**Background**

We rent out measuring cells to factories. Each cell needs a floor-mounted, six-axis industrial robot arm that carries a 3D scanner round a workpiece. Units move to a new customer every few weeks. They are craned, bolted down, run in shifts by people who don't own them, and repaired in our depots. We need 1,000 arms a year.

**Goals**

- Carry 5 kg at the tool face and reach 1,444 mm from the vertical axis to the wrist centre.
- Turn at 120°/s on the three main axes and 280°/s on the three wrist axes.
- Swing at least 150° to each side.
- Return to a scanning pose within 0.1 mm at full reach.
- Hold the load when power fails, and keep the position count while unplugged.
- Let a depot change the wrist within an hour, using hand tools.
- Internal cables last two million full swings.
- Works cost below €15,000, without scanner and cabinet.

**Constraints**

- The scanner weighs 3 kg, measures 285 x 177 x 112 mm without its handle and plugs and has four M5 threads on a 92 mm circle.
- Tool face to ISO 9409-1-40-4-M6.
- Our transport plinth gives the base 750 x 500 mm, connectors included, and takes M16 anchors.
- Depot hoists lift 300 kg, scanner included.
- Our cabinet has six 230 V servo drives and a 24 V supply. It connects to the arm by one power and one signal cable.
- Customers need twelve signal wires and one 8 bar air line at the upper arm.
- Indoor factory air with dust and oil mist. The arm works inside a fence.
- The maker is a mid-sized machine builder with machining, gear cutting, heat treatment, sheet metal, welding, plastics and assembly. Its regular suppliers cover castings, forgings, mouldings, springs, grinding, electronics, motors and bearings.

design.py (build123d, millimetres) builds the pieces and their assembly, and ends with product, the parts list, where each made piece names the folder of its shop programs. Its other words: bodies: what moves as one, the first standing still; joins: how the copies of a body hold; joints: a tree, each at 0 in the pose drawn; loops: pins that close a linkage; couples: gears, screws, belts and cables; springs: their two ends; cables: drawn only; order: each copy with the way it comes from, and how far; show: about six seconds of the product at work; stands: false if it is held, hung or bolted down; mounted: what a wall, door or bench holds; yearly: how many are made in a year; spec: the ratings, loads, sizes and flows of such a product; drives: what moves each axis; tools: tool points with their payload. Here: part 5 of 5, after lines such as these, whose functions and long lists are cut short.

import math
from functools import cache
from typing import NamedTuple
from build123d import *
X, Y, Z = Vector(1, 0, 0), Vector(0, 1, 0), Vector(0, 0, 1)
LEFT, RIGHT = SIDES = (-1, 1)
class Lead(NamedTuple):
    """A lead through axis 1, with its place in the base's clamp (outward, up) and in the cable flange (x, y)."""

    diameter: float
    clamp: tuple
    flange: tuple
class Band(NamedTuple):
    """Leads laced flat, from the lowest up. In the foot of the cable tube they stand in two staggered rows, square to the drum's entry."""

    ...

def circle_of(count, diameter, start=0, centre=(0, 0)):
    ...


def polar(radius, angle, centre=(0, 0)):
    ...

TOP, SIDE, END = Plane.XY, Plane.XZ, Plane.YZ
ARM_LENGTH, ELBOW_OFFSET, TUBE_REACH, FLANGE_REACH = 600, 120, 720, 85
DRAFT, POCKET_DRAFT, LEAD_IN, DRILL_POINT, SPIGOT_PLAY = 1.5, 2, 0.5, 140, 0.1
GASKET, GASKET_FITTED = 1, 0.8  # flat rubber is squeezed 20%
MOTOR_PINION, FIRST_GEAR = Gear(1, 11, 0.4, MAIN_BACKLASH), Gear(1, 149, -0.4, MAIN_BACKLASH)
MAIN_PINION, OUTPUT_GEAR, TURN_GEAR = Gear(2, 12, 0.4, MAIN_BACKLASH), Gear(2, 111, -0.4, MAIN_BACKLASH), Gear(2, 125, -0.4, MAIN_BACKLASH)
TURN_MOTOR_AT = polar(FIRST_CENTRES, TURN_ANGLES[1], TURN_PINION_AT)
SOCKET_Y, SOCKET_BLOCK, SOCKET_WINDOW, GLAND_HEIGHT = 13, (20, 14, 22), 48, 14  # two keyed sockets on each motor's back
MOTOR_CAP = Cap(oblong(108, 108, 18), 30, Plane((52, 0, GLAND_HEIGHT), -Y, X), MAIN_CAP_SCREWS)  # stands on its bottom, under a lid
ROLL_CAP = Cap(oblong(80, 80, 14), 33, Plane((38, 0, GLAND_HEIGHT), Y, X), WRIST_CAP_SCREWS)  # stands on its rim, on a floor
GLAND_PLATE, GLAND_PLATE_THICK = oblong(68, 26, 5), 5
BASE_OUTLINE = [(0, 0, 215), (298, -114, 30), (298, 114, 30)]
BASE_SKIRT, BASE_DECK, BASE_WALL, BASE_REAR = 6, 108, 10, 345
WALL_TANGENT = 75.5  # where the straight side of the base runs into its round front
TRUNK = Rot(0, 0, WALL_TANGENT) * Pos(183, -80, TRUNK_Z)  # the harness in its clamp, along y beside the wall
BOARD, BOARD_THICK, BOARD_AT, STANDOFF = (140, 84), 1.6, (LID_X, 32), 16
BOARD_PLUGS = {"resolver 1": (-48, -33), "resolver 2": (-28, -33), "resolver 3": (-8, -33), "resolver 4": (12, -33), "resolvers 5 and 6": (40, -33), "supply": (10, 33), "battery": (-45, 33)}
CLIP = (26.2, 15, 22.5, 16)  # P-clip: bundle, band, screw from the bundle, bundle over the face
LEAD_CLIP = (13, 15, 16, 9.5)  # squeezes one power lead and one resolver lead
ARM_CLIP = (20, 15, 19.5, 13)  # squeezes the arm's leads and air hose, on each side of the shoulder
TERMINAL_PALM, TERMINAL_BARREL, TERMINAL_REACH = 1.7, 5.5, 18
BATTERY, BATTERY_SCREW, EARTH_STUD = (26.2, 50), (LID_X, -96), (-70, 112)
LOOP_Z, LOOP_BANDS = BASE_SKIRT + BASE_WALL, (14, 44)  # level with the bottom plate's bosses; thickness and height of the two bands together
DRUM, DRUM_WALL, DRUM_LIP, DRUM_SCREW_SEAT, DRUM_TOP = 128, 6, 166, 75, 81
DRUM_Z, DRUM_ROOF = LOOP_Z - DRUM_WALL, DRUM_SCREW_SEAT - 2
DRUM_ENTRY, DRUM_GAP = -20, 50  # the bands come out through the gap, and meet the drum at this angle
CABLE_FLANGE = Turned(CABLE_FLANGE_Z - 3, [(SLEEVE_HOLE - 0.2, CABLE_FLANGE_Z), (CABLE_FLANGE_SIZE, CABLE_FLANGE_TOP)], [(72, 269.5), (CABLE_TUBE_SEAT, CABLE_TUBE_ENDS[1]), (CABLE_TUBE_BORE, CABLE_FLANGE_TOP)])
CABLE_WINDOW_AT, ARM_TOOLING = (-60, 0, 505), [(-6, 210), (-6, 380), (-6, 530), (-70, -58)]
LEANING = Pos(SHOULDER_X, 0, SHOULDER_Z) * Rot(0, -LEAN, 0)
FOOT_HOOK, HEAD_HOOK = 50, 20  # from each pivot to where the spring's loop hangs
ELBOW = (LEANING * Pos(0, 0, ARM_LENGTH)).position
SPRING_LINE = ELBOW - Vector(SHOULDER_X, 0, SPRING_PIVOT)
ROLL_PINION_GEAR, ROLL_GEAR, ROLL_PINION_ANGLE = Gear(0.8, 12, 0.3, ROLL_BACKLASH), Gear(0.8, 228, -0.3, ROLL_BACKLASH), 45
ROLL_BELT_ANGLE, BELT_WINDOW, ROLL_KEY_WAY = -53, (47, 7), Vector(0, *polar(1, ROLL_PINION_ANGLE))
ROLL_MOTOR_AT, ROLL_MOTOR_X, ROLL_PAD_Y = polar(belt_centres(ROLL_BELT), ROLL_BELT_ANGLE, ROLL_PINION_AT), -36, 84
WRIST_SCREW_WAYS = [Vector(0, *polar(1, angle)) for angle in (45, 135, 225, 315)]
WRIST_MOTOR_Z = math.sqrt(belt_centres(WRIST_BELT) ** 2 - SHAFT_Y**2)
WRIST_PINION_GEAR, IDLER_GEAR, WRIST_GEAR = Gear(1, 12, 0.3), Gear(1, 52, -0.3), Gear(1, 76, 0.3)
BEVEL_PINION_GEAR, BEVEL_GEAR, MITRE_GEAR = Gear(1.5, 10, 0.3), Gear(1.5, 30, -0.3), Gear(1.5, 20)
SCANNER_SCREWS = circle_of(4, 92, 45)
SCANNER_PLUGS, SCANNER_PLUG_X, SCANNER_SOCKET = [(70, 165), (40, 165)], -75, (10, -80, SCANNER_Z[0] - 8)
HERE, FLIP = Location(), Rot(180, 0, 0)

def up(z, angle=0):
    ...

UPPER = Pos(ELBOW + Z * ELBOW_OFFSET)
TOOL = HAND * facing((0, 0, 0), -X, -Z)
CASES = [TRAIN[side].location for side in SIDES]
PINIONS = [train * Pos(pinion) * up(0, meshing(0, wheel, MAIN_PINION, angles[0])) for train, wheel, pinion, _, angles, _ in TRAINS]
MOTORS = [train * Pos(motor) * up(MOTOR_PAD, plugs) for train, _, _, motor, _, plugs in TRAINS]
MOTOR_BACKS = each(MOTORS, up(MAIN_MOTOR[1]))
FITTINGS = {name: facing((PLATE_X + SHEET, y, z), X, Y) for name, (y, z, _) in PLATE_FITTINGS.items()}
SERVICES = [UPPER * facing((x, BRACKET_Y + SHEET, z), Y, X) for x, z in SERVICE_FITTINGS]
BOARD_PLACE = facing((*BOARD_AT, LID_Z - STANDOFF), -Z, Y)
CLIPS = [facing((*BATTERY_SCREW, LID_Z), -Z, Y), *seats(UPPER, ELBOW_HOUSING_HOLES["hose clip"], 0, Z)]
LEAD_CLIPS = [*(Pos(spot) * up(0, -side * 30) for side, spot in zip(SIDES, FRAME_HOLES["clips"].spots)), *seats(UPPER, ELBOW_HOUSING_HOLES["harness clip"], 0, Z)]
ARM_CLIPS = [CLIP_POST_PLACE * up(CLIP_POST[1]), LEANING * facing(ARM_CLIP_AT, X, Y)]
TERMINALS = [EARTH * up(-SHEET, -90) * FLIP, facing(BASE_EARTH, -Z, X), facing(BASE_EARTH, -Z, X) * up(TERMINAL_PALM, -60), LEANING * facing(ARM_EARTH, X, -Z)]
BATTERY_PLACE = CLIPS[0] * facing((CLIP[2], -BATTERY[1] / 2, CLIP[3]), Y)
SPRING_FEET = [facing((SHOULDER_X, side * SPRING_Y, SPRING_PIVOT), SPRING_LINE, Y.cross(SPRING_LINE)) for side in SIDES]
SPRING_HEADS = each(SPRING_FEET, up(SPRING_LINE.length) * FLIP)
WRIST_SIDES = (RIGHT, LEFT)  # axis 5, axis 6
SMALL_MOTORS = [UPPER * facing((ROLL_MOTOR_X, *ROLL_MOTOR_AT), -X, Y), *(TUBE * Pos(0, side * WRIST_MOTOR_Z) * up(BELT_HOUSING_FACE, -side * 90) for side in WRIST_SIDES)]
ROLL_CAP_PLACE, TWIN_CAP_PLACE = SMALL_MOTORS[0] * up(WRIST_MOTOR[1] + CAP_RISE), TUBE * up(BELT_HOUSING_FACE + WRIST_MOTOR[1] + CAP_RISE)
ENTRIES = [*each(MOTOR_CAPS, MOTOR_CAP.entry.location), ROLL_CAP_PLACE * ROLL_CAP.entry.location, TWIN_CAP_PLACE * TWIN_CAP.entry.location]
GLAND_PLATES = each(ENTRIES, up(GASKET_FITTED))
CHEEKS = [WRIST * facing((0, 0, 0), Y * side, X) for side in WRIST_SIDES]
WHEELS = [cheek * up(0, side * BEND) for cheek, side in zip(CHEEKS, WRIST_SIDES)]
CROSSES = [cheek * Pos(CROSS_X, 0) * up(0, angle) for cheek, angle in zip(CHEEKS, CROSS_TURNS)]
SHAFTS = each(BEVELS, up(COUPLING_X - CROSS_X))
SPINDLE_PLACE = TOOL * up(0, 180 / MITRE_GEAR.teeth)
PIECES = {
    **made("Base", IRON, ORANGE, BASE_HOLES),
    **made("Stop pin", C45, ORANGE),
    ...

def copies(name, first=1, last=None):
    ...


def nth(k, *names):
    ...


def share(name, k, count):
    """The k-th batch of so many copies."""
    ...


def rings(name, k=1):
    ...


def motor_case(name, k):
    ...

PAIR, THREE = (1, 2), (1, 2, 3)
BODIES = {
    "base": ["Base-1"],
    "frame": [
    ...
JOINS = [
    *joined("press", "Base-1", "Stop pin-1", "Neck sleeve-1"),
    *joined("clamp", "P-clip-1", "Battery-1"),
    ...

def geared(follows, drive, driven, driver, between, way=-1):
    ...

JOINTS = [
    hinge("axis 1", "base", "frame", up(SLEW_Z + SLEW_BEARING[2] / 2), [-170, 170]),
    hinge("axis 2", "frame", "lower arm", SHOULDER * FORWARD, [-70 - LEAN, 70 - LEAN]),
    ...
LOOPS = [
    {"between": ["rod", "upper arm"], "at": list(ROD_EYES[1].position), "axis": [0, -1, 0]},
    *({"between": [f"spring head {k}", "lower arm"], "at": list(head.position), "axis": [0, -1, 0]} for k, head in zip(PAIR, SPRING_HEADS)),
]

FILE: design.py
COUPLES = [
    geared("pinion 1", "axis 1", MAIN_PINION, TURN_GEAR, ["Pinion shaft-1", "Turn wheel-1"], 1),
    geared("pinion 2", "axis 2", MAIN_PINION, OUTPUT_GEAR, ["Pinion shaft-2", "Output wheel-1"]),
    geared("pinion 3", "crank", MAIN_PINION, OUTPUT_GEAR, ["Pinion shaft-3", "Output wheel-2"], 1),
    *(geared(f"rotor {k}", f"pinion {k}", MOTOR_PINION, FIRST_GEAR, nth(k, "Main motor rotor", "First wheel")) for k in THREE),
    geared("pinion 4", "axis 4", ROLL_PINION_GEAR, ROLL_GEAR, nth(1, "Roll pinion", "Roll wheel")),
    {"follows": "rotor 4", "drive": "pinion 4", "between": nth(1, "Motor pulley", "Shaft pulley"), "belt": "Roll belt-1"},
    geared("idler 5", "axis 5", IDLER_GEAR, WRIST_GEAR, ["Idler-1", "Bend wheel-1"], 1),
    geared("mitre", "axis 6", MITRE_GEAR, MITRE_GEAR, ["Mitre shaft-1", "Flange spindle-1"]),
    geared("idler 6", "mitre", IDLER_GEAR, WRIST_GEAR, ["Idler-2", "Twist wheel-1"]),  # axis 5 turns it too, as it carries the twist wheel round; a couple has one drive
    *(couple for k in PAIR for couple in (
        geared(f"cross shaft {k + 4}", f"idler {k + 4}", WRIST_PINION_GEAR, IDLER_GEAR, nth(k, "Cross shaft", "Idler")),
        geared(f"shaft {k + 4}", f"cross shaft {k + 4}", BEVEL_PINION_GEAR, BEVEL_GEAR, nth(k, "Bevel pinion", "Bevel wheel"), 1),
        {"follows": f"rotor {k + 4}", "drive": f"shaft {k + 4}", "between": nth(k + 1, "Motor pulley", "Shaft pulley"), "belt": f"Wrist belt-{k}"})),
]


# Cables. A station is (body, point, direction); a direction of None follows the neighbours.


def course(body, place, *points):
    return [(body, (place * Pos(point[:3])).position, (place * Pos(point[3:])).position - place.position if point[3:] else None) for point in points]


def aimed(stations):
    points = [point for _, point, _ in stations]
    legs = [(b - a).normalized() for a, b in zip(points, points[1:])]
    return [(body, point, (before + after if way is None else way).normalized()) for (body, point, way), before, after in zip(stations, legs[:1] + legs, legs + legs[-1:])]


def lane(stations, radius, angle):
    """The stations of one cable in a bundle."""
    side, found = Y, []
    for body, point, way in aimed(stations):
        side = (side - way * side.dot(way)).normalized()
        u, v = polar(radius, angle)
        found.append((body, point + side * u + way.cross(side) * v, way))
    return found


def cable(diameter, *stations, finish="black rubber"):
    return {"d": diameter, "finish": finish, "through": [[body, [round(c, 1) for c in point], [round(c, 3) for c in way]] for body, point, way in aimed(sum(stations, []))]}


def behind(name, depth, x=0, y=0, way=-1):
    return course("base", FITTINGS[name], (x, y, -depth, 0, 0, way))


def on_board(name, way=1):
    return course("base", BOARD_PLACE, (*BOARD_PLUGS[name], BOARD_THICK, 0, 0, way))

def round_arc(body, place, radius, start, end, step=45):
    """Stations on an arc about the z axis of place."""
    count, way = math.ceil(abs(end - start) / step), math.copysign(90, end - start)
    angles = [start + (end - start) * k / count for k in range(count + 1)]
    return course(body, place, *((*polar(radius, angle), 0, *polar(1, angle + way), 0) for angle in angles))


def in_clamp(x, z):
    return course("base", TRUNK_APPROACH, (x, 0, z, 0, 1, 0)) + course("base", TRUNK, *((x, y, z, 0, 1, 0) for y in (-10, 10)))


def in_lead_clip(body, k, offset, way):
    return course(body, LEAD_CLIPS[k], *((LEAD_CLIP[2] + offset, way * y, LEAD_CLIP[3], 0, way, 0) for y in (-8, 8)))


def in_arm_clip(body, k, way):
    return course(body, ARM_CLIPS[k], *((ARM_CLIP[2], way * y, ARM_CLIP[3], 0, way, 0) for y in (-8, 8)))


def at_terminal(body, k, way):
    return course(body, TERMINALS[k], (TERMINAL_REACH, 0, TERMINAL_BARREL / 2, way, 0, 0))


def up_from_drum(radius, z, x, y, rise):
    """A level curl from the drum's entry in through the gap, and a quarter turn up into the tube at x, y."""
    entry = up(z, DRUM_ENTRY)
    curl = ((radius - x)**2 + y**2 - rise**2) / (2 * (radius - x))
    end = math.degrees(math.atan2(-y, radius - curl - x) + math.atan2(rise, curl)) - 180
    upright = entry * Pos(x, y) * up(rise, end - 90) * Pos(-rise, 0) * SIDE.location
    foot = course("frame", up(BASE_DECK, DRUM_ENTRY), (x, y, 0, 0, 0, 1))
    return round_arc("frame", entry * Pos(radius - curl, 0), curl, 0, end)[1:-1] + round_arc("frame", upright, rise, -90, 0) + foot


def in_trunk(name):
    """From the base's clamp along the wall, back round the drum, and up the tube. The U's stations follow the base"""
    band = next(band for band in BANDS if name in band.leads)
    k, sizes = list(band.leads).index(name), [lead.diameter for lead in band.leads.values()]
    z, lean = LOOP_Z + sum(sizes[:k]) + sizes[k] / 2, math.tan(math.radians(POCKET_DRAFT))
    outer = BASE_OUTLINE[0][2] - BASE_WALL - lean * (z - BASE_SKIRT) - band.standoff
    inner = DRUM / 2 - lean * (z - DRUM_Z) + band.standoff
    first, last = band.span
    return [
        *in_clamp(*LEADS[name].clamp),
        *round_arc("base", up(z), outer, WALL_TANGENT, band.turn, 20),
        *round_arc("base", up(z, band.turn) * Pos((outer + inner) / 2, 0), (outer - inner) / 2, 0, 180)[1:-1],
        *round_arc("frame", up(z), inner, band.turn, DRUM_ENTRY),
        *up_from_drum(inner, z, band.rows[k % 2], first + (last - first) * k / (len(sizes) - 1), band.rise),
        *course("frame", HERE, (*LEADS[name].flange, CABLE_FLANGE.start, 0, 0, 1))]


def trunk_cable(name, start, *onward, **finish):
    return cable(LEADS[name].diameter, start, in_trunk(name), *onward, **finish)


def from_power(angle):
    return behind("power", 26, *polar(11, -angle - 30))


def through_gland(body, k, side, depth):
    """From the nose of a gland to so far under its plate."""
    return course(body, GLAND_PLATES[k], *((side * SOCKET_Y, 0, z, 0, 0, -1) for z in (GLAND_PLATE_THICK + 26, -depth)))


def into_motor(body, k, side, cap=MOTOR_CAP):
    return through_gland(body, k, side, GASKET_FITTED + cap.entry.origin.X - SOCKET_BLOCK[0] / 2)


def into_twin_cap(side):
    return through_gland("tube", 4, side, 4)


def onto_twin_motor(side, motor):
    return course("tube", TWIN_CAP_PLACE, (side * SOCKET_Y, motor * (WRIST_MOTOR_Z - SOCKET_BLOCK[0] / 2), 10, 0, motor, 0))


def to_turn_motor(k):
    y = TURN_MOTOR_AT[1] - SIDES[k] * SOCKET_Y
    return course("frame", HERE, (22, 0.55 * y, 325), (52, 0.92 * y, 385)) + into_motor("frame", 0, SIDES[k])


def to_shoulder_motor(side, k, offset):
    motor = 1 if side == LEFT else 2
    over_the_rim = course("frame", HERE, (30, side * 8.5, 302) if offset == POWER_LANE else (18, side * 19, 320))
    past_the_case = course("frame", HERE, (108 + offset, side * 105, 281, 0, side, 0), (108 + offset, side * 150, 281, 0, side, 0))
    along_the_motor = course("frame", MOTOR_BACKS[motor], (122, SIDES[k] * SOCKET_Y, -25, 0, 0, 1))
    return over_the_rim + in_lead_clip("frame", motor - 1, offset, side) + past_the_case + along_the_motor + into_motor("frame", motor, SIDES[k])


def up_the_arm(angle, stations=None):
    return lane(ARM_RUN[:stations], *BUNDLED[angle])


def to_roll_motor(k):
    z = ROLL_MOTOR_AT[1] - SIDES[k] * SOCKET_Y
    return course("upper arm", UPPER, (-16 + 8 * k, 145, -74, 0, 1, 0), (-60, 182, -58 - 10 * k), (-172, 240, z, -1, 0, 0)) + into_motor("upper arm", 3, SIDES[k], ROLL_CAP)


def to_service(k):
    return course("upper arm", SERVICES[k], (-30 * k, 40, -60), (0, 0, -20, 0, 0, 1))


# The leads and the air hose are drag-chain grade with polyurethane jackets, for a moving bend of 7.5 diameters; the loop is greased
BANDS = [
    Band(4, 145, 26, (5.5, -0.5), (11, -11), {
        "power 3": Lead(8, (1.5, -10), (2.5, 13.5)), "power 2": Lead(8, (8.5, -5), (-1.5, 5)), "power 1": Lead(8, (2, -0.5), (13.5, 4.5)),
        "air": Lead(8, (9.5, 3.5), (7, 0)), "power 5 and 6": Lead(8, (3.5, 9.5), (13.5, -5))}),
    Band(11, 135, 22, (-7, -11.5), (12.5, -10), {
        "resolver 2": Lead(5.5, (-5.5, -10), (-4, 11.5)), "resolver 3": Lead(5.5, (-3, -5), (-9.5, 12.5)), "resolver 1": Lead(5.5, (-11, -3), (-7.5, 7.5)),
        "power 4": Lead(6, (-5, 0.5), (-13, 8.5)), "user": Lead(6, (-10.5, 4), (-3, -8)), "resolver 4": Lead(5.5, (-2, 5), (-14, -4)),
        "resolvers 5 and 6": Lead(6, (-7, 8.5), (2, -12.5)), "earth": Lead(4, (-2, 12), (-10, -7.5))}),
]
LEADS = {name: lead for band in BANDS for name, lead in band.leads.items()}
TRUNK_APPROACH = TRUNK * Pos(-38, -85, -3) * up(0, -40)  # under the rear rib
BUNDLED = {30: (6, -3), 60: (7, 61), 90: (7.2, 109), 120: (7, 157), 150: (7, 208), 180: (6, 273)}  # radius and angle of each lane in the arm's bundle
POWER_LANE, RESOLVER_LANE = 2.5, -3.5  # in a lead clip
CONDUIT = [  # it lines the window of the lower arm, and slides in it
    *course("lower arm", LEANING, (-48, 0, 440, 0, 0.2, 1), (*CABLE_WINDOW_AT, -0.4, 0.2, 1), (-76, 60, 541, -0.3, 1, 0.2)),
    *course("upper arm", UPPER, (-48, 112, -78, 1, 0.2, 0.4)),
]
ARM_RUN = [
    *in_arm_clip("frame", 0, -1),
    *course("lower arm", LEANING, (0, -24, 0, -0.6, 0, 1)),
    *in_arm_clip("lower arm", 1, 1),
    *course("lower arm", LEANING, *((*spot, 230 + 40 * k) for k, spot in enumerate(circle_of(4, 52, -90, (-35, 5)))), (-45, -18, 390)),  # a loose turn: the 70 mm that the elbow draws
    *CONDUIT,
    *course("upper arm", UPPER, (40, 112, -82, 1, -0.1, -0.1)),
]
LOOSE_PLUG = course("flange", HERE, (-816, -62, 1338), (-793, -61, 1321))
SCANNER_HOSE = [  # it hangs free from one clip; its other stations follow the nearest link
    *course("flange", TOOL, (*SCANNER_SOCKET, 0.5, 0, -1)),
    *course("upper arm", HERE, (-926, 80, 1150), (-816, 80, 1110), (-693, 80, 1142), (-560, 62, 1236), (-470, -10, 1270), (-389, -80, 1228), (-292, -110, 1198)),
    *course("upper arm", CLIPS[1], (CLIP[2], 0, CLIP[3], 0, -1, 0)),
    *course("upper arm", HERE, (-85, -150, 1143), (-43, -160, 1052)),
    *course("frame", HERE, (-106, -200, 844), (-222, -225, 700), (-351, -230, 544)),
    *course("base", HERE, (-520, -300, 180), (-700, -380, 12, -1, -0.4, 0)),
]

# Rails, all fed and fused in the controller's cabinet, which is left out:
#   motor power   six drives, 3 x 230 V; 6 A, 15 A peak on axes 1 to 3 (1 mm2); 1.3 A, 4 A peak on axes 4 to 6 (0.5 mm2); power socket
#   brakes        24 V, 3 A, from the brake contactor, or from the release button; power socket
#   measurement   24 V, 0.3 A, with the RS-422 link; signal socket. Without it the board pulses the resolvers from the 3.6 V cell, and counts their turns
#   user          12 cores, 30 V, 1.5 A, and air at 8 bar, from the base to the service bracket
# Each motor's power cable carries its phases and earth (drive of that axis), its brake (brake rail) and its thermistor (the cabinet's
# temperature input); 5 and 6 share one. Each resolver cable ends on its channel of the measurement board. The stop buttons, on the
# cabinet and the pendant, open the drives' contactor and the brake rail, and the springs set the brakes. The arm has no fan.
# Earth leads of 4 mm2 run from the power socket to the stud and to the base, and on from there to the lower arm, with their terminals
# on bare metal. Each motor's earth core earths the link that carries it.
CABLES = [
    trunk_cable("power 1", from_power(240), to_turn_motor(1)),
    trunk_cable("resolver 1", on_board("resolver 1"), to_turn_motor(0)),
    trunk_cable("power 2", from_power(300), to_shoulder_motor(LEFT, 0, POWER_LANE)),
    trunk_cable("resolver 2", on_board("resolver 2"), to_shoulder_motor(LEFT, 1, RESOLVER_LANE)),
    trunk_cable("power 3", from_power(0), to_shoulder_motor(RIGHT, 1, POWER_LANE)),
    trunk_cable("resolver 3", on_board("resolver 3"), to_shoulder_motor(RIGHT, 0, RESOLVER_LANE)),
    trunk_cable("power 4", from_power(60), up_the_arm(60, -1), to_roll_motor(0)),
    trunk_cable("resolver 4", on_board("resolver 4"), up_the_arm(90, -1), to_roll_motor(1)),
    trunk_cable("power 5 and 6", from_power(180), up_the_arm(180), in_lead_clip("upper arm", 2, POWER_LANE, 1), course("upper arm", UPPER, (205, 92, -100, 1, 0, -0.1), (280, 60, -116), (360, 5, -112), (432, -10, -50)), into_twin_cap(LEFT), onto_twin_motor(LEFT, 1)),
    trunk_cable("resolvers 5 and 6", on_board("resolvers 5 and 6"), up_the_arm(150), in_lead_clip("upper arm", 2, RESOLVER_LANE, 1), course("upper arm", UPPER, (205, 94, -108, 1, 0, -0.1), (280, 68, -132), (360, 22, -135), (440, 15, -58)), into_twin_cap(RIGHT), onto_twin_motor(RIGHT, 1)),
    *(cable(5, into_twin_cap(side)[1:], onto_twin_motor(side, -1)) for side in SIDES),
    trunk_cable("user", behind("user", 20), up_the_arm(120, -1), to_service(0)),
    trunk_cable("air", behind("air", 20), up_the_arm(30, -1), to_service(1)),
    cable(6, behind("signal", 22), on_board("supply", -1), finish="grey plastic"),
    cable(4, behind("release", 28), course("base", HERE, (290, -36, 88)), behind("power", 26, way=1), finish="grey plastic"),
    cable(4, at_terminal("base", 0, 1), course("base", HERE, (325, -80, 78, -1, 0, 0), (295, -74, 66, 0, 0.3, -1)), behind("power", 26, -7, -10, 1), finish="green plastic"),
    cable(4, behind("power", 26, -12, 2), at_terminal("base", 1, -1), finish="green plastic"),
    trunk_cable("earth", at_terminal("base", 2, 1), ARM_RUN[:3], at_terminal("lower arm", 3, -1), finish="green plastic"),
    cable(3, course("base", BATTERY_PLACE, (0, 0, BATTERY[1], 0, 0, 1)), course("base", HERE, (315, -66, 138), (310, -35, 122)), on_board("battery", -1), finish="red plastic"),
    cable(26, CONDUIT),
    cable(26, SCANNER_HOSE),
    cable(8, course("flange", TOOL, (SCANNER_PLUG_X, *SCANNER_PLUGS[1], -1, 0, -1)), course("upper arm", HERE, (-836, 0, 1312), (-775, 58, 1253), (-700, 82, 1192), (-620, 74, 1205))),  # this and the next are the scanner's own leads, cut short of its computer
    cable(9, course("flange", TOOL, (SCANNER_PLUG_X, *SCANNER_PLUGS[0], -1, 0, -1)), LOOSE_PLUG, course("flange", HERE, (-771, -60, 1304))),
    cable(16, LOOSE_PLUG),
]


# Order of assembly


def put(way, *entries, travel=70):
    """One step for each entry, all from the same side."""
    return [{"put": [entry] if isinstance(entry, str) else entry, "from": list(way), "travel": travel} for entry in entries]


def group(name, first, *steps):
    return {"group": name, "steps": [{"put": [first] if isinstance(first, str) else first}, *steps]}


def out_of(place):
    return place.z_axis.direction


def beside(place):
    return place.x_axis.direction


def whole_motor(name, k):
    return [*motor_case(name, k), f"{name} rotor-{k}"]


def fit_gland_plate(k, cap):
    way = out_of(ENTRIES[k - 1])
    return [
        group(f"gland plate {k}", f"Gland plate-{k}", *put(way, share("Cable gland", k, 2))),
        group(f"cap {k}", cap, *put(way, f"Gland plate gasket-{k}", f"@gland plate {k}", share("Gland plate screw", k, 2)))]


def fit_main_motor(k):
    return [
        *fit_gland_plate(k, f"Motor cap-{k}"),
        *put(out_of(MOTORS[k - 1]), f"Motor O-ring-{k}", whole_motor("Main motor", k), share("Main motor screw", k, 4), travel=170),
        *put(out_of(MOTORS[k - 1]), f"Motor O-ring-{k + 3}", f"@cap {k}", *nth(k, "Motor lid gasket", "Motor lid"), share("Motor cap screw", k, 4))]


def press_cones(name, k, way):
    return [*put(-way, f"{name} inner-{2 * k - 1}"), *put(way, f"{name} inner-{2 * k}")]


def fit_gearbox(k, way):
    return [
        group(f"gears {k + 1}", f"Output wheel-{k}", *press_cones("Output bearing", k, way), *put(beside(CASES[k - 1]), f"@pinion {k + 1}", travel=110)),
        *put(way, f"@gears {k + 1}", share("Hub dowel", k, 2), share("Hub bolt", k, 6), f"Sealing cap-{k}", nth(k + 1, "Cover dowel", "Cover diamond dowel"), travel=140),
        group(f"gear cover {k}", f"Gear cover-{k}", *put(-way, f"Pinion shim-{k + 1}", f"Pinion bearing outer-{2 * k + 2}"), *put(way, f"Output bearing outer-{2 * k}")),
        group(f"bearing cap {k}", f"Bearing cap-{k}", *put(-way, f"Cap O-ring-{k}")),
        *put(way, f"@gear cover {k}", share("Gear cover screw", k, 12), f"Output shim-{k}", f"@bearing cap {k}", share("Bearing cap screw", k, 6), share("Oil plug", k + 1, 2), share("Oil plug", k + 4, 2)),
        *fit_main_motor(k + 1)]


def close_cheek(k, way):
    return put(way, f"Idler pin-{k}", f"@cross shaft {k}", f"Wrist dowel-{k}", f"Wrist cover-{k}", share("Wrist cover screw", k, 6), f"Grease plug-{k}")


NOSE_WAY, SPRING_WAY = out_of(TOOL), SPRING_LINE.normalized()
# In the main gearboxes each cone is pressed onto its shaft and each cup into its housing beforehand. The wheel's rim lies between the
# pinion's cone and its first wheel, so the two shafts are meshed on the bench and go in together, one in each hand.
# In wrist and upper arm the ball bearings go onto their shafts first; the aluminium housings are warmed, so that the outer rings slide in.
# The elbow's cups are pressed in beforehand too; here both its rings go in one step
# The harness, with its plugs and gland plates, is drawn down the cable tube and plugged before its clips and ties, the motor caps and the base's plates are closed; it has no step here
ORDER = [
    *(group(f"pinion {k}", f"Pinion shaft-{k}", *put(beside(place), f"Pinion key-{k}"), *put(out_of(place), f"First wheel-{k}"), *press_cones("Pinion bearing", k, out_of(place))) for k, place in zip(THREE, PINIONS)),
    group("gears 1", "Turn wheel-1", *put(X, "@pinion 1", travel=110)),
    group("turn cover", "Turn cover-1", *put(Z, "Neck seal-1", "Pinion bearing outer-1", rings("Slewing bearing"), copies("Slewing bolt", 1, 12), "@gears 1", copies("Turn wheel bolt", 1, 12), travel=110), *put(-Z, "Oil plug-1"), *put(-Y, "Oil plug-8")),
    group("cable tube", "Cable tube-1", *put(Z, "Cable flange-1", copies("Cable tube screw", 1, 3))),
    group("frame", "Frame-1",
          *put(-Z, "Sleeve seal-1", "Pinion shim-1", "Pinion bearing outer-2", nth(1, "Cover dowel", "Cover diamond dowel"), "@turn cover", copies("Turn cover screw", 1, 14), travel=110), *put(Z, "Oil plug-2", copies("Lead clip", 1, 2), copies("Clip screw", 1, 2), copies("Buffer", 1, 4)),
          *put(Z, "@cable tube", copies("Cable flange screw", 1, 3), travel=200),
          *put(Y, "Clip post-1", "Arm harness clip-1", "Clip screw-6", travel=30),
          *(step for k, side in zip(PAIR, SIDES) for step in put(Y * side, f"Output seal-{k}", f"Output bearing outer-{2 * k - 1}", f"Pinion bearing outer-{2 * k + 1}"))),
    group("connector plate", "Connector plate-1", *put(X, nth(1, "Power socket", "Signal socket", "User socket", "Air coupling", "Brake release button", "Earth stud")), *put(-X, "Earth terminal-1", [*nth(1, "Power socket nut", "Signal socket nut", "Earth nut"), *copies("Panel nut", 1, 3)])),
    group("board cover", "Board cover-1", *put(-Z, copies("Standoff", 1, 4)), *put(Z, copies("Board screw", 1, 4)), *put(-Z, "Measurement board-1", copies("Board screw", 5, 8), "P-clip-1"), *put(X, "Battery-1"), *put(Z, "Battery clip screw-1"), *put(-Z, "Battery clip nut-1")),
    {"put": ["Base-1"]},
    *put(-Z, "Harness clamp-1", "Clip screw-5", "Earth terminal-2", "Earth terminal-3", "Earth screw-1", travel=20),
    *put(X, "Connector gasket-1", "@connector plate", copies("Plate screw", 1, 6)),
    *put(Z, "Board cover gasket-1", "@board cover", copies("Plate screw", 7, 12), "Stop pin-1", "Neck sleeve-1", "@frame", travel=100),
    *put(-Z, copies("Base bolt", 1, 12), "Cable drum-1", copies("Cable tube screw", 4, 6), travel=82),
    {"put": copies("Cable tie", 1, 2), "in_place": "tied"},
    *put(-Z, "Loop floor-1", "Bottom plate-1", copies("Plate screw", 15, 26), travel=82),
    *fit_main_motor(1),

    group("crank", "Crank-1", *put(-Y, "Crank pin-1")),
    group("lower arm", "Lower arm-1", *put(beside(LEANING), "Earth terminal-4", "Earth screw-2", "Arm harness clip-2", "Clip screw-7", travel=130), {"put": ["@crank"], "path": [[0, -40, 0], [200, 0, 0]]}, *put(Y, rings("Support bearing"), "Support carrier-1"), *put(-beside(LEANING), "Buffer-5"), *put(beside(LEANING), "Buffer-6")),
    *put(Z, "@lower arm", travel=300),
    *fit_gearbox(1, -Y),
    *put(Y, copies("Carrier screw", 1, 6), travel=90),  # the arm now runs in the left wheel's bearings and has centred the loose carrier, which is clamped where it stands
    *fit_gearbox(2, Y),

    *(entry for k in PAIR for entry in (
        group(f"idler {k}", f"Idler-{k}", *put(Y, f"Idler needle bearing-{k}")),
        group(f"cross shaft {k}", f"Cross shaft-{k}", *put(beside(CROSSES[k - 1]), f"Cross key-{k}"), *put(-out_of(CHEEKS[k - 1]), f"Bevel wheel-{k}", f"Bevel shim-{k}", rings("Cross bearing", 2 * k - 1)),
              *put(out_of(CHEEKS[k - 1]), rings("Cross bearing", 2 * k)), *put(-beside(CHEEKS[k - 1]), f"@idler {k}")),  # the idler lies between bevel wheel and bearing, and goes in with them
        group(f"bevel pinion {k}", f"Bevel pinion-{k}", *put(X, rings("Bevel bearing", k), f"Bevel shaft circlip-{k}")))),
    group("bend wheel", "Bend wheel-1", *put(-Y, rings("Fork bearing", 1))),
    group("trunnion", "Trunnion-1", *put(Y, rings("Fork bearing", 2), rings("Mitre bearing"), "Mitre shim-1", "Mitre shaft-1"), *put(beside(WHEELS[1]), "Mitre key-1", travel=4), *put(-Y, "Twist wheel-1", "Mitre circlip-1")),
    group("spindle", "Flange spindle-1", *put(NOSE_WAY, "Spindle shim-1", rings("Spindle bearing", 1), rings("Spindle bearing", 2)), *put(beside(SPINDLE_PLACE), "Spindle key-1")),
    group("tool flange", "Tool flange-1", *put(NOSE_WAY, "Flange dowel-1")),
    group("wrist", "Wrist housing-1",
          *put(-X, "Tilting body-1", travel=110), *put(Y, "@bend wheel", copies("Bend wheel screw", 1, 4)), *put(-Y, "@trunnion"),
          *put(NOSE_WAY, "@spindle", "Spindle circlip-1", "Flange seal-1", "@tool flange", "Flange washer-1", "Flange screw-1"),
          *(step for k, side in zip(PAIR, WRIST_SIDES) for step in (*close_cheek(k, Y * side), *put(X, f"@bevel pinion {k}", *nth(k, "Bevel bore circlip", "Coupling", "Drive shaft")), *put(beside(SHAFTS[k - 1]), share("Set screw", k + 3, 2), travel=12)))),
    group("roll shaft", "Roll pinion-1", *put(-X, rings("Shaft bearing", 2))),
    group("roll pinion", "Pinion cartridge-1", *put(X, "Cartridge seal-1", "@roll shaft", travel=80), *put(-X, rings("Shaft bearing", 1), "Cartridge O-ring-1")),
    group("tube", "Arm tube-1", *put(X, rings("Tube bearing", 1), travel=260)),
    *(group(f"wrist motor {k}", whole_motor("Wrist motor", k), *put(-out_of(place), f"Motor pulley-{k}"), *put(beside(place), f"Set screw-{k}")) for k, place in zip(THREE, SMALL_MOTORS)),
    group("roll pulley", "Shaft pulley-1", *put(ROLL_KEY_WAY, "Set screw-4")),
    *fit_gland_plate(4, "Roll motor cap-1"), *fit_gland_plate(5, "Twin motor cap-1"),
    group("upper arm", "Elbow housing-1",
          *put(-X, "@tube", travel=260), *put(X, rings("Tube bearing", 2), "Tube lock nut-1", "@roll pinion", travel=80), *put(Z, "Roll wheel pin-1"), *put(X, "Roll wheel-1", "Roll stop pin-1", travel=80),
          {"put": ["Roll cover-1"], "path": [[40, 0, 0], [0, 0, 250]]}, *put(X, copies("Roll cover screw", 1, 8), "Roll seal-1", "Oil plug-7", "Shaft plate-1", copies("Shaft plate screw", 1, 6), travel=45),
          {"put": ["Roll belt-1"], "in_place": "threaded"}, *put(-X, "@roll pulley"), *put(ROLL_KEY_WAY, "Key hole plug-1"),
          *put(-X, "@wrist motor 1", "Belt window cap-1", share("Wrist motor screw", 1, 4), *nth(1, "Wrist motor gasket", "Roll cap floor", "Roll cap gasket"), "@cap 4", copies("Motor cap screw", 13, 14), travel=170),
          *put(-X, "@wrist", travel=720), *(step for k, way in enumerate(WRIST_SCREW_WAYS, 1) for step in put(way, f"Wrist screw-{k}")), *put(-Z, "Key hole plug-2"),
          *(step for k in PAIR for step in (*put(X, rings("Shaft bearing", k + 2), f"Shaft pulley-{k + 1}"), *put(beside(SHAFTS[k - 1]), f"Set screw-{k + 4}", travel=20))),
          *put(X, copies("Wrist belt", 1, 2), "Belt housing-1", copies("Belt housing screw", 1, 4)),
          *put(X, "@wrist motor 2", "@wrist motor 3", copies("Wrist motor screw", 5, 12), copies("Wrist motor gasket", 2, 3), "Twin cap floor-1", "Twin cap gasket-1", "@cap 5", copies("Twin cap washer", 1, 4), copies("Motor cap screw", 15, 18), travel=170)),
    *put(Z, "@upper arm", travel=150),
    *(step for k, side in zip(PAIR, SIDES) for step in put(Y * side, f"Elbow stub-{k}", f"Elbow inner seal-{k}", rings("Elbow bearing", k), f"Elbow lock nut-{k}", f"Elbow seal-{k}", travel=90)),
    group("rod", "Parallel rod-1", *put(-Y, rings("Rod bearing", 1), rings("Rod bearing", 2), copies("Rod circlip", 1, 2))),
    {"put": ["@rod"], "path": [[0, -34, 0], [60, 0, -10]]},
    *put(-Y, "Crank pin circlip-1", travel=20), *put(-Y, "Tail pin-1", travel=160), *put(Y, "Tail sleeve-1", "Tail screw-1", travel=80),
    *(entry for k, side in zip(PAIR, SIDES) for entry in (
        group(f"spring head {k}", f"Head link-{k}", *put(Y, f"Spring bush-{k + 2}"), *put(-SPRING_WAY, f"Guide tube-{k}")),
        group(f"spring {k}", f"Foot link-{k}", *put(Y, f"Spring bush-{k}"), *put(SPRING_WAY, f"Guide rod-{k}", f"Balancing spring-{k}", f"@spring head {k}", travel=330)),  # each loop ends its way sideways, through the gap of its hook
        {"put": [f"@spring {k}"], "turn": {"at": list(ELBOW), "axis": [0, 1, 0], "angle": 15}, "from": [0, side, 0], "travel": 70},
        *put(Y * side, f"Spring circlip-{k + 2}", f"Spring pin-{k}", f"Lifting eye-{k}", share("Lifting eye screw", k, 2)), *put(Y * -side, f"Spring circlip-{k}", travel=15))),

    group("service bracket", "Service bracket-1", *put(Y, nth(2, "User socket", "Air coupling")), *put(-Y, copies("Panel nut", 4, 5))),
    *put(Y, "@service bracket", copies("Plate screw", 13, 14), "Lead clip-3", "Clip screw-3"), *put(-Y, "P-clip-2", "Clip screw-4"),
    *put(NOSE_WAY, "Scanner adapter-1", copies("Adapter screw", 1, 4), "Scanner-1", travel=90),
    *({"put": [f"Scanner screw-{k}"], "path": [list(NOSE_WAY * -20), [0, math.copysign(150, -y), 0]]} for k, (_, y) in enumerate(SCANNER_SCREWS, 1)),
]


def drive(axis, motor, k, rated, peak, speed, **more):
    return {"joint": f"axis {axis}", "by": nth(k, f"{motor} stator", f"{motor} rotor"), "rated": rated, "peak": peak, "speed": speed, "brake": True, **more}


def pose(*angles, seconds):
    return {"move": {f"axis {k}": angle for k, angle in enumerate(angles, 1)}, "seconds": seconds}


product = {
    "name": "Six-axis industrial robot, 5 kg, 1444 mm, with 3D scanner",
    "yearly": 1000,
    "pieces": PIECES,
    "bodies": BODIES,
    "joins": JOINS,
    "joints": JOINTS,
    "loops": LOOPS,
    "couples": COUPLES,
    "springs": [{"copy": f"Balancing spring-{k}", "from": [f"spring foot {k}", list((foot * up(FOOT_HOOK)).position)], "to": [f"spring head {k}", list((head * up(HEAD_HOOK)).position)]} for k, foot, head in zip(PAIR, SPRING_FEET, SPRING_HEADS)],
    "drives": [
        drive(1, "Main motor", 1, 300, 500, 120), drive(2, "Main motor", 2, 450, 700, 120), drive(3, "Main motor", 3, 200, 300, 120, **{"with": "axis 2"}),
        drive(4, "Wrist motor", 1, 18, 25, 280), drive(5, "Wrist motor", 2, 18, 25, 280), drive(6, "Wrist motor", 3, 8, 12, 280, **{"with": "axis 5"}),
    ],
    "tools": [{"on": "Tool flange-1", "at": list((TOOL * up(FLANGE_REACH)).position), "payload_kg": 5}],
    "cables": CABLES,
    "order": ORDER,
    "show": [pose(0, 22, -12, 0, 28, 0, seconds=1.2), pose(35, 42, -14, 25, -10, -50, seconds=1.5), pose(-35, 42, -14, -25, -10, 50, seconds=1.8), pose(0, -30, 45, 0, -15, 0, seconds=1.5), pose(0, 0, 0, 0, 0, 0, seconds=1)],
    "stands": False,
    "mounted": ["Base-1"],  # on three M16 floor bolts, inside a fence, which also guards the open crank, rod and springs
    "spec": {
        "grams": 229000,
        "mates": [["Tool flange-1", "PCD 40"]],
        "flows": [{"of": "air", "bar": 8, "in": list((place * up(18)).position), "out": list((place * up(-18)).position), "bore": 5} for place in (FITTINGS["air"], SERVICES[1] * FLIP)],
    },
}
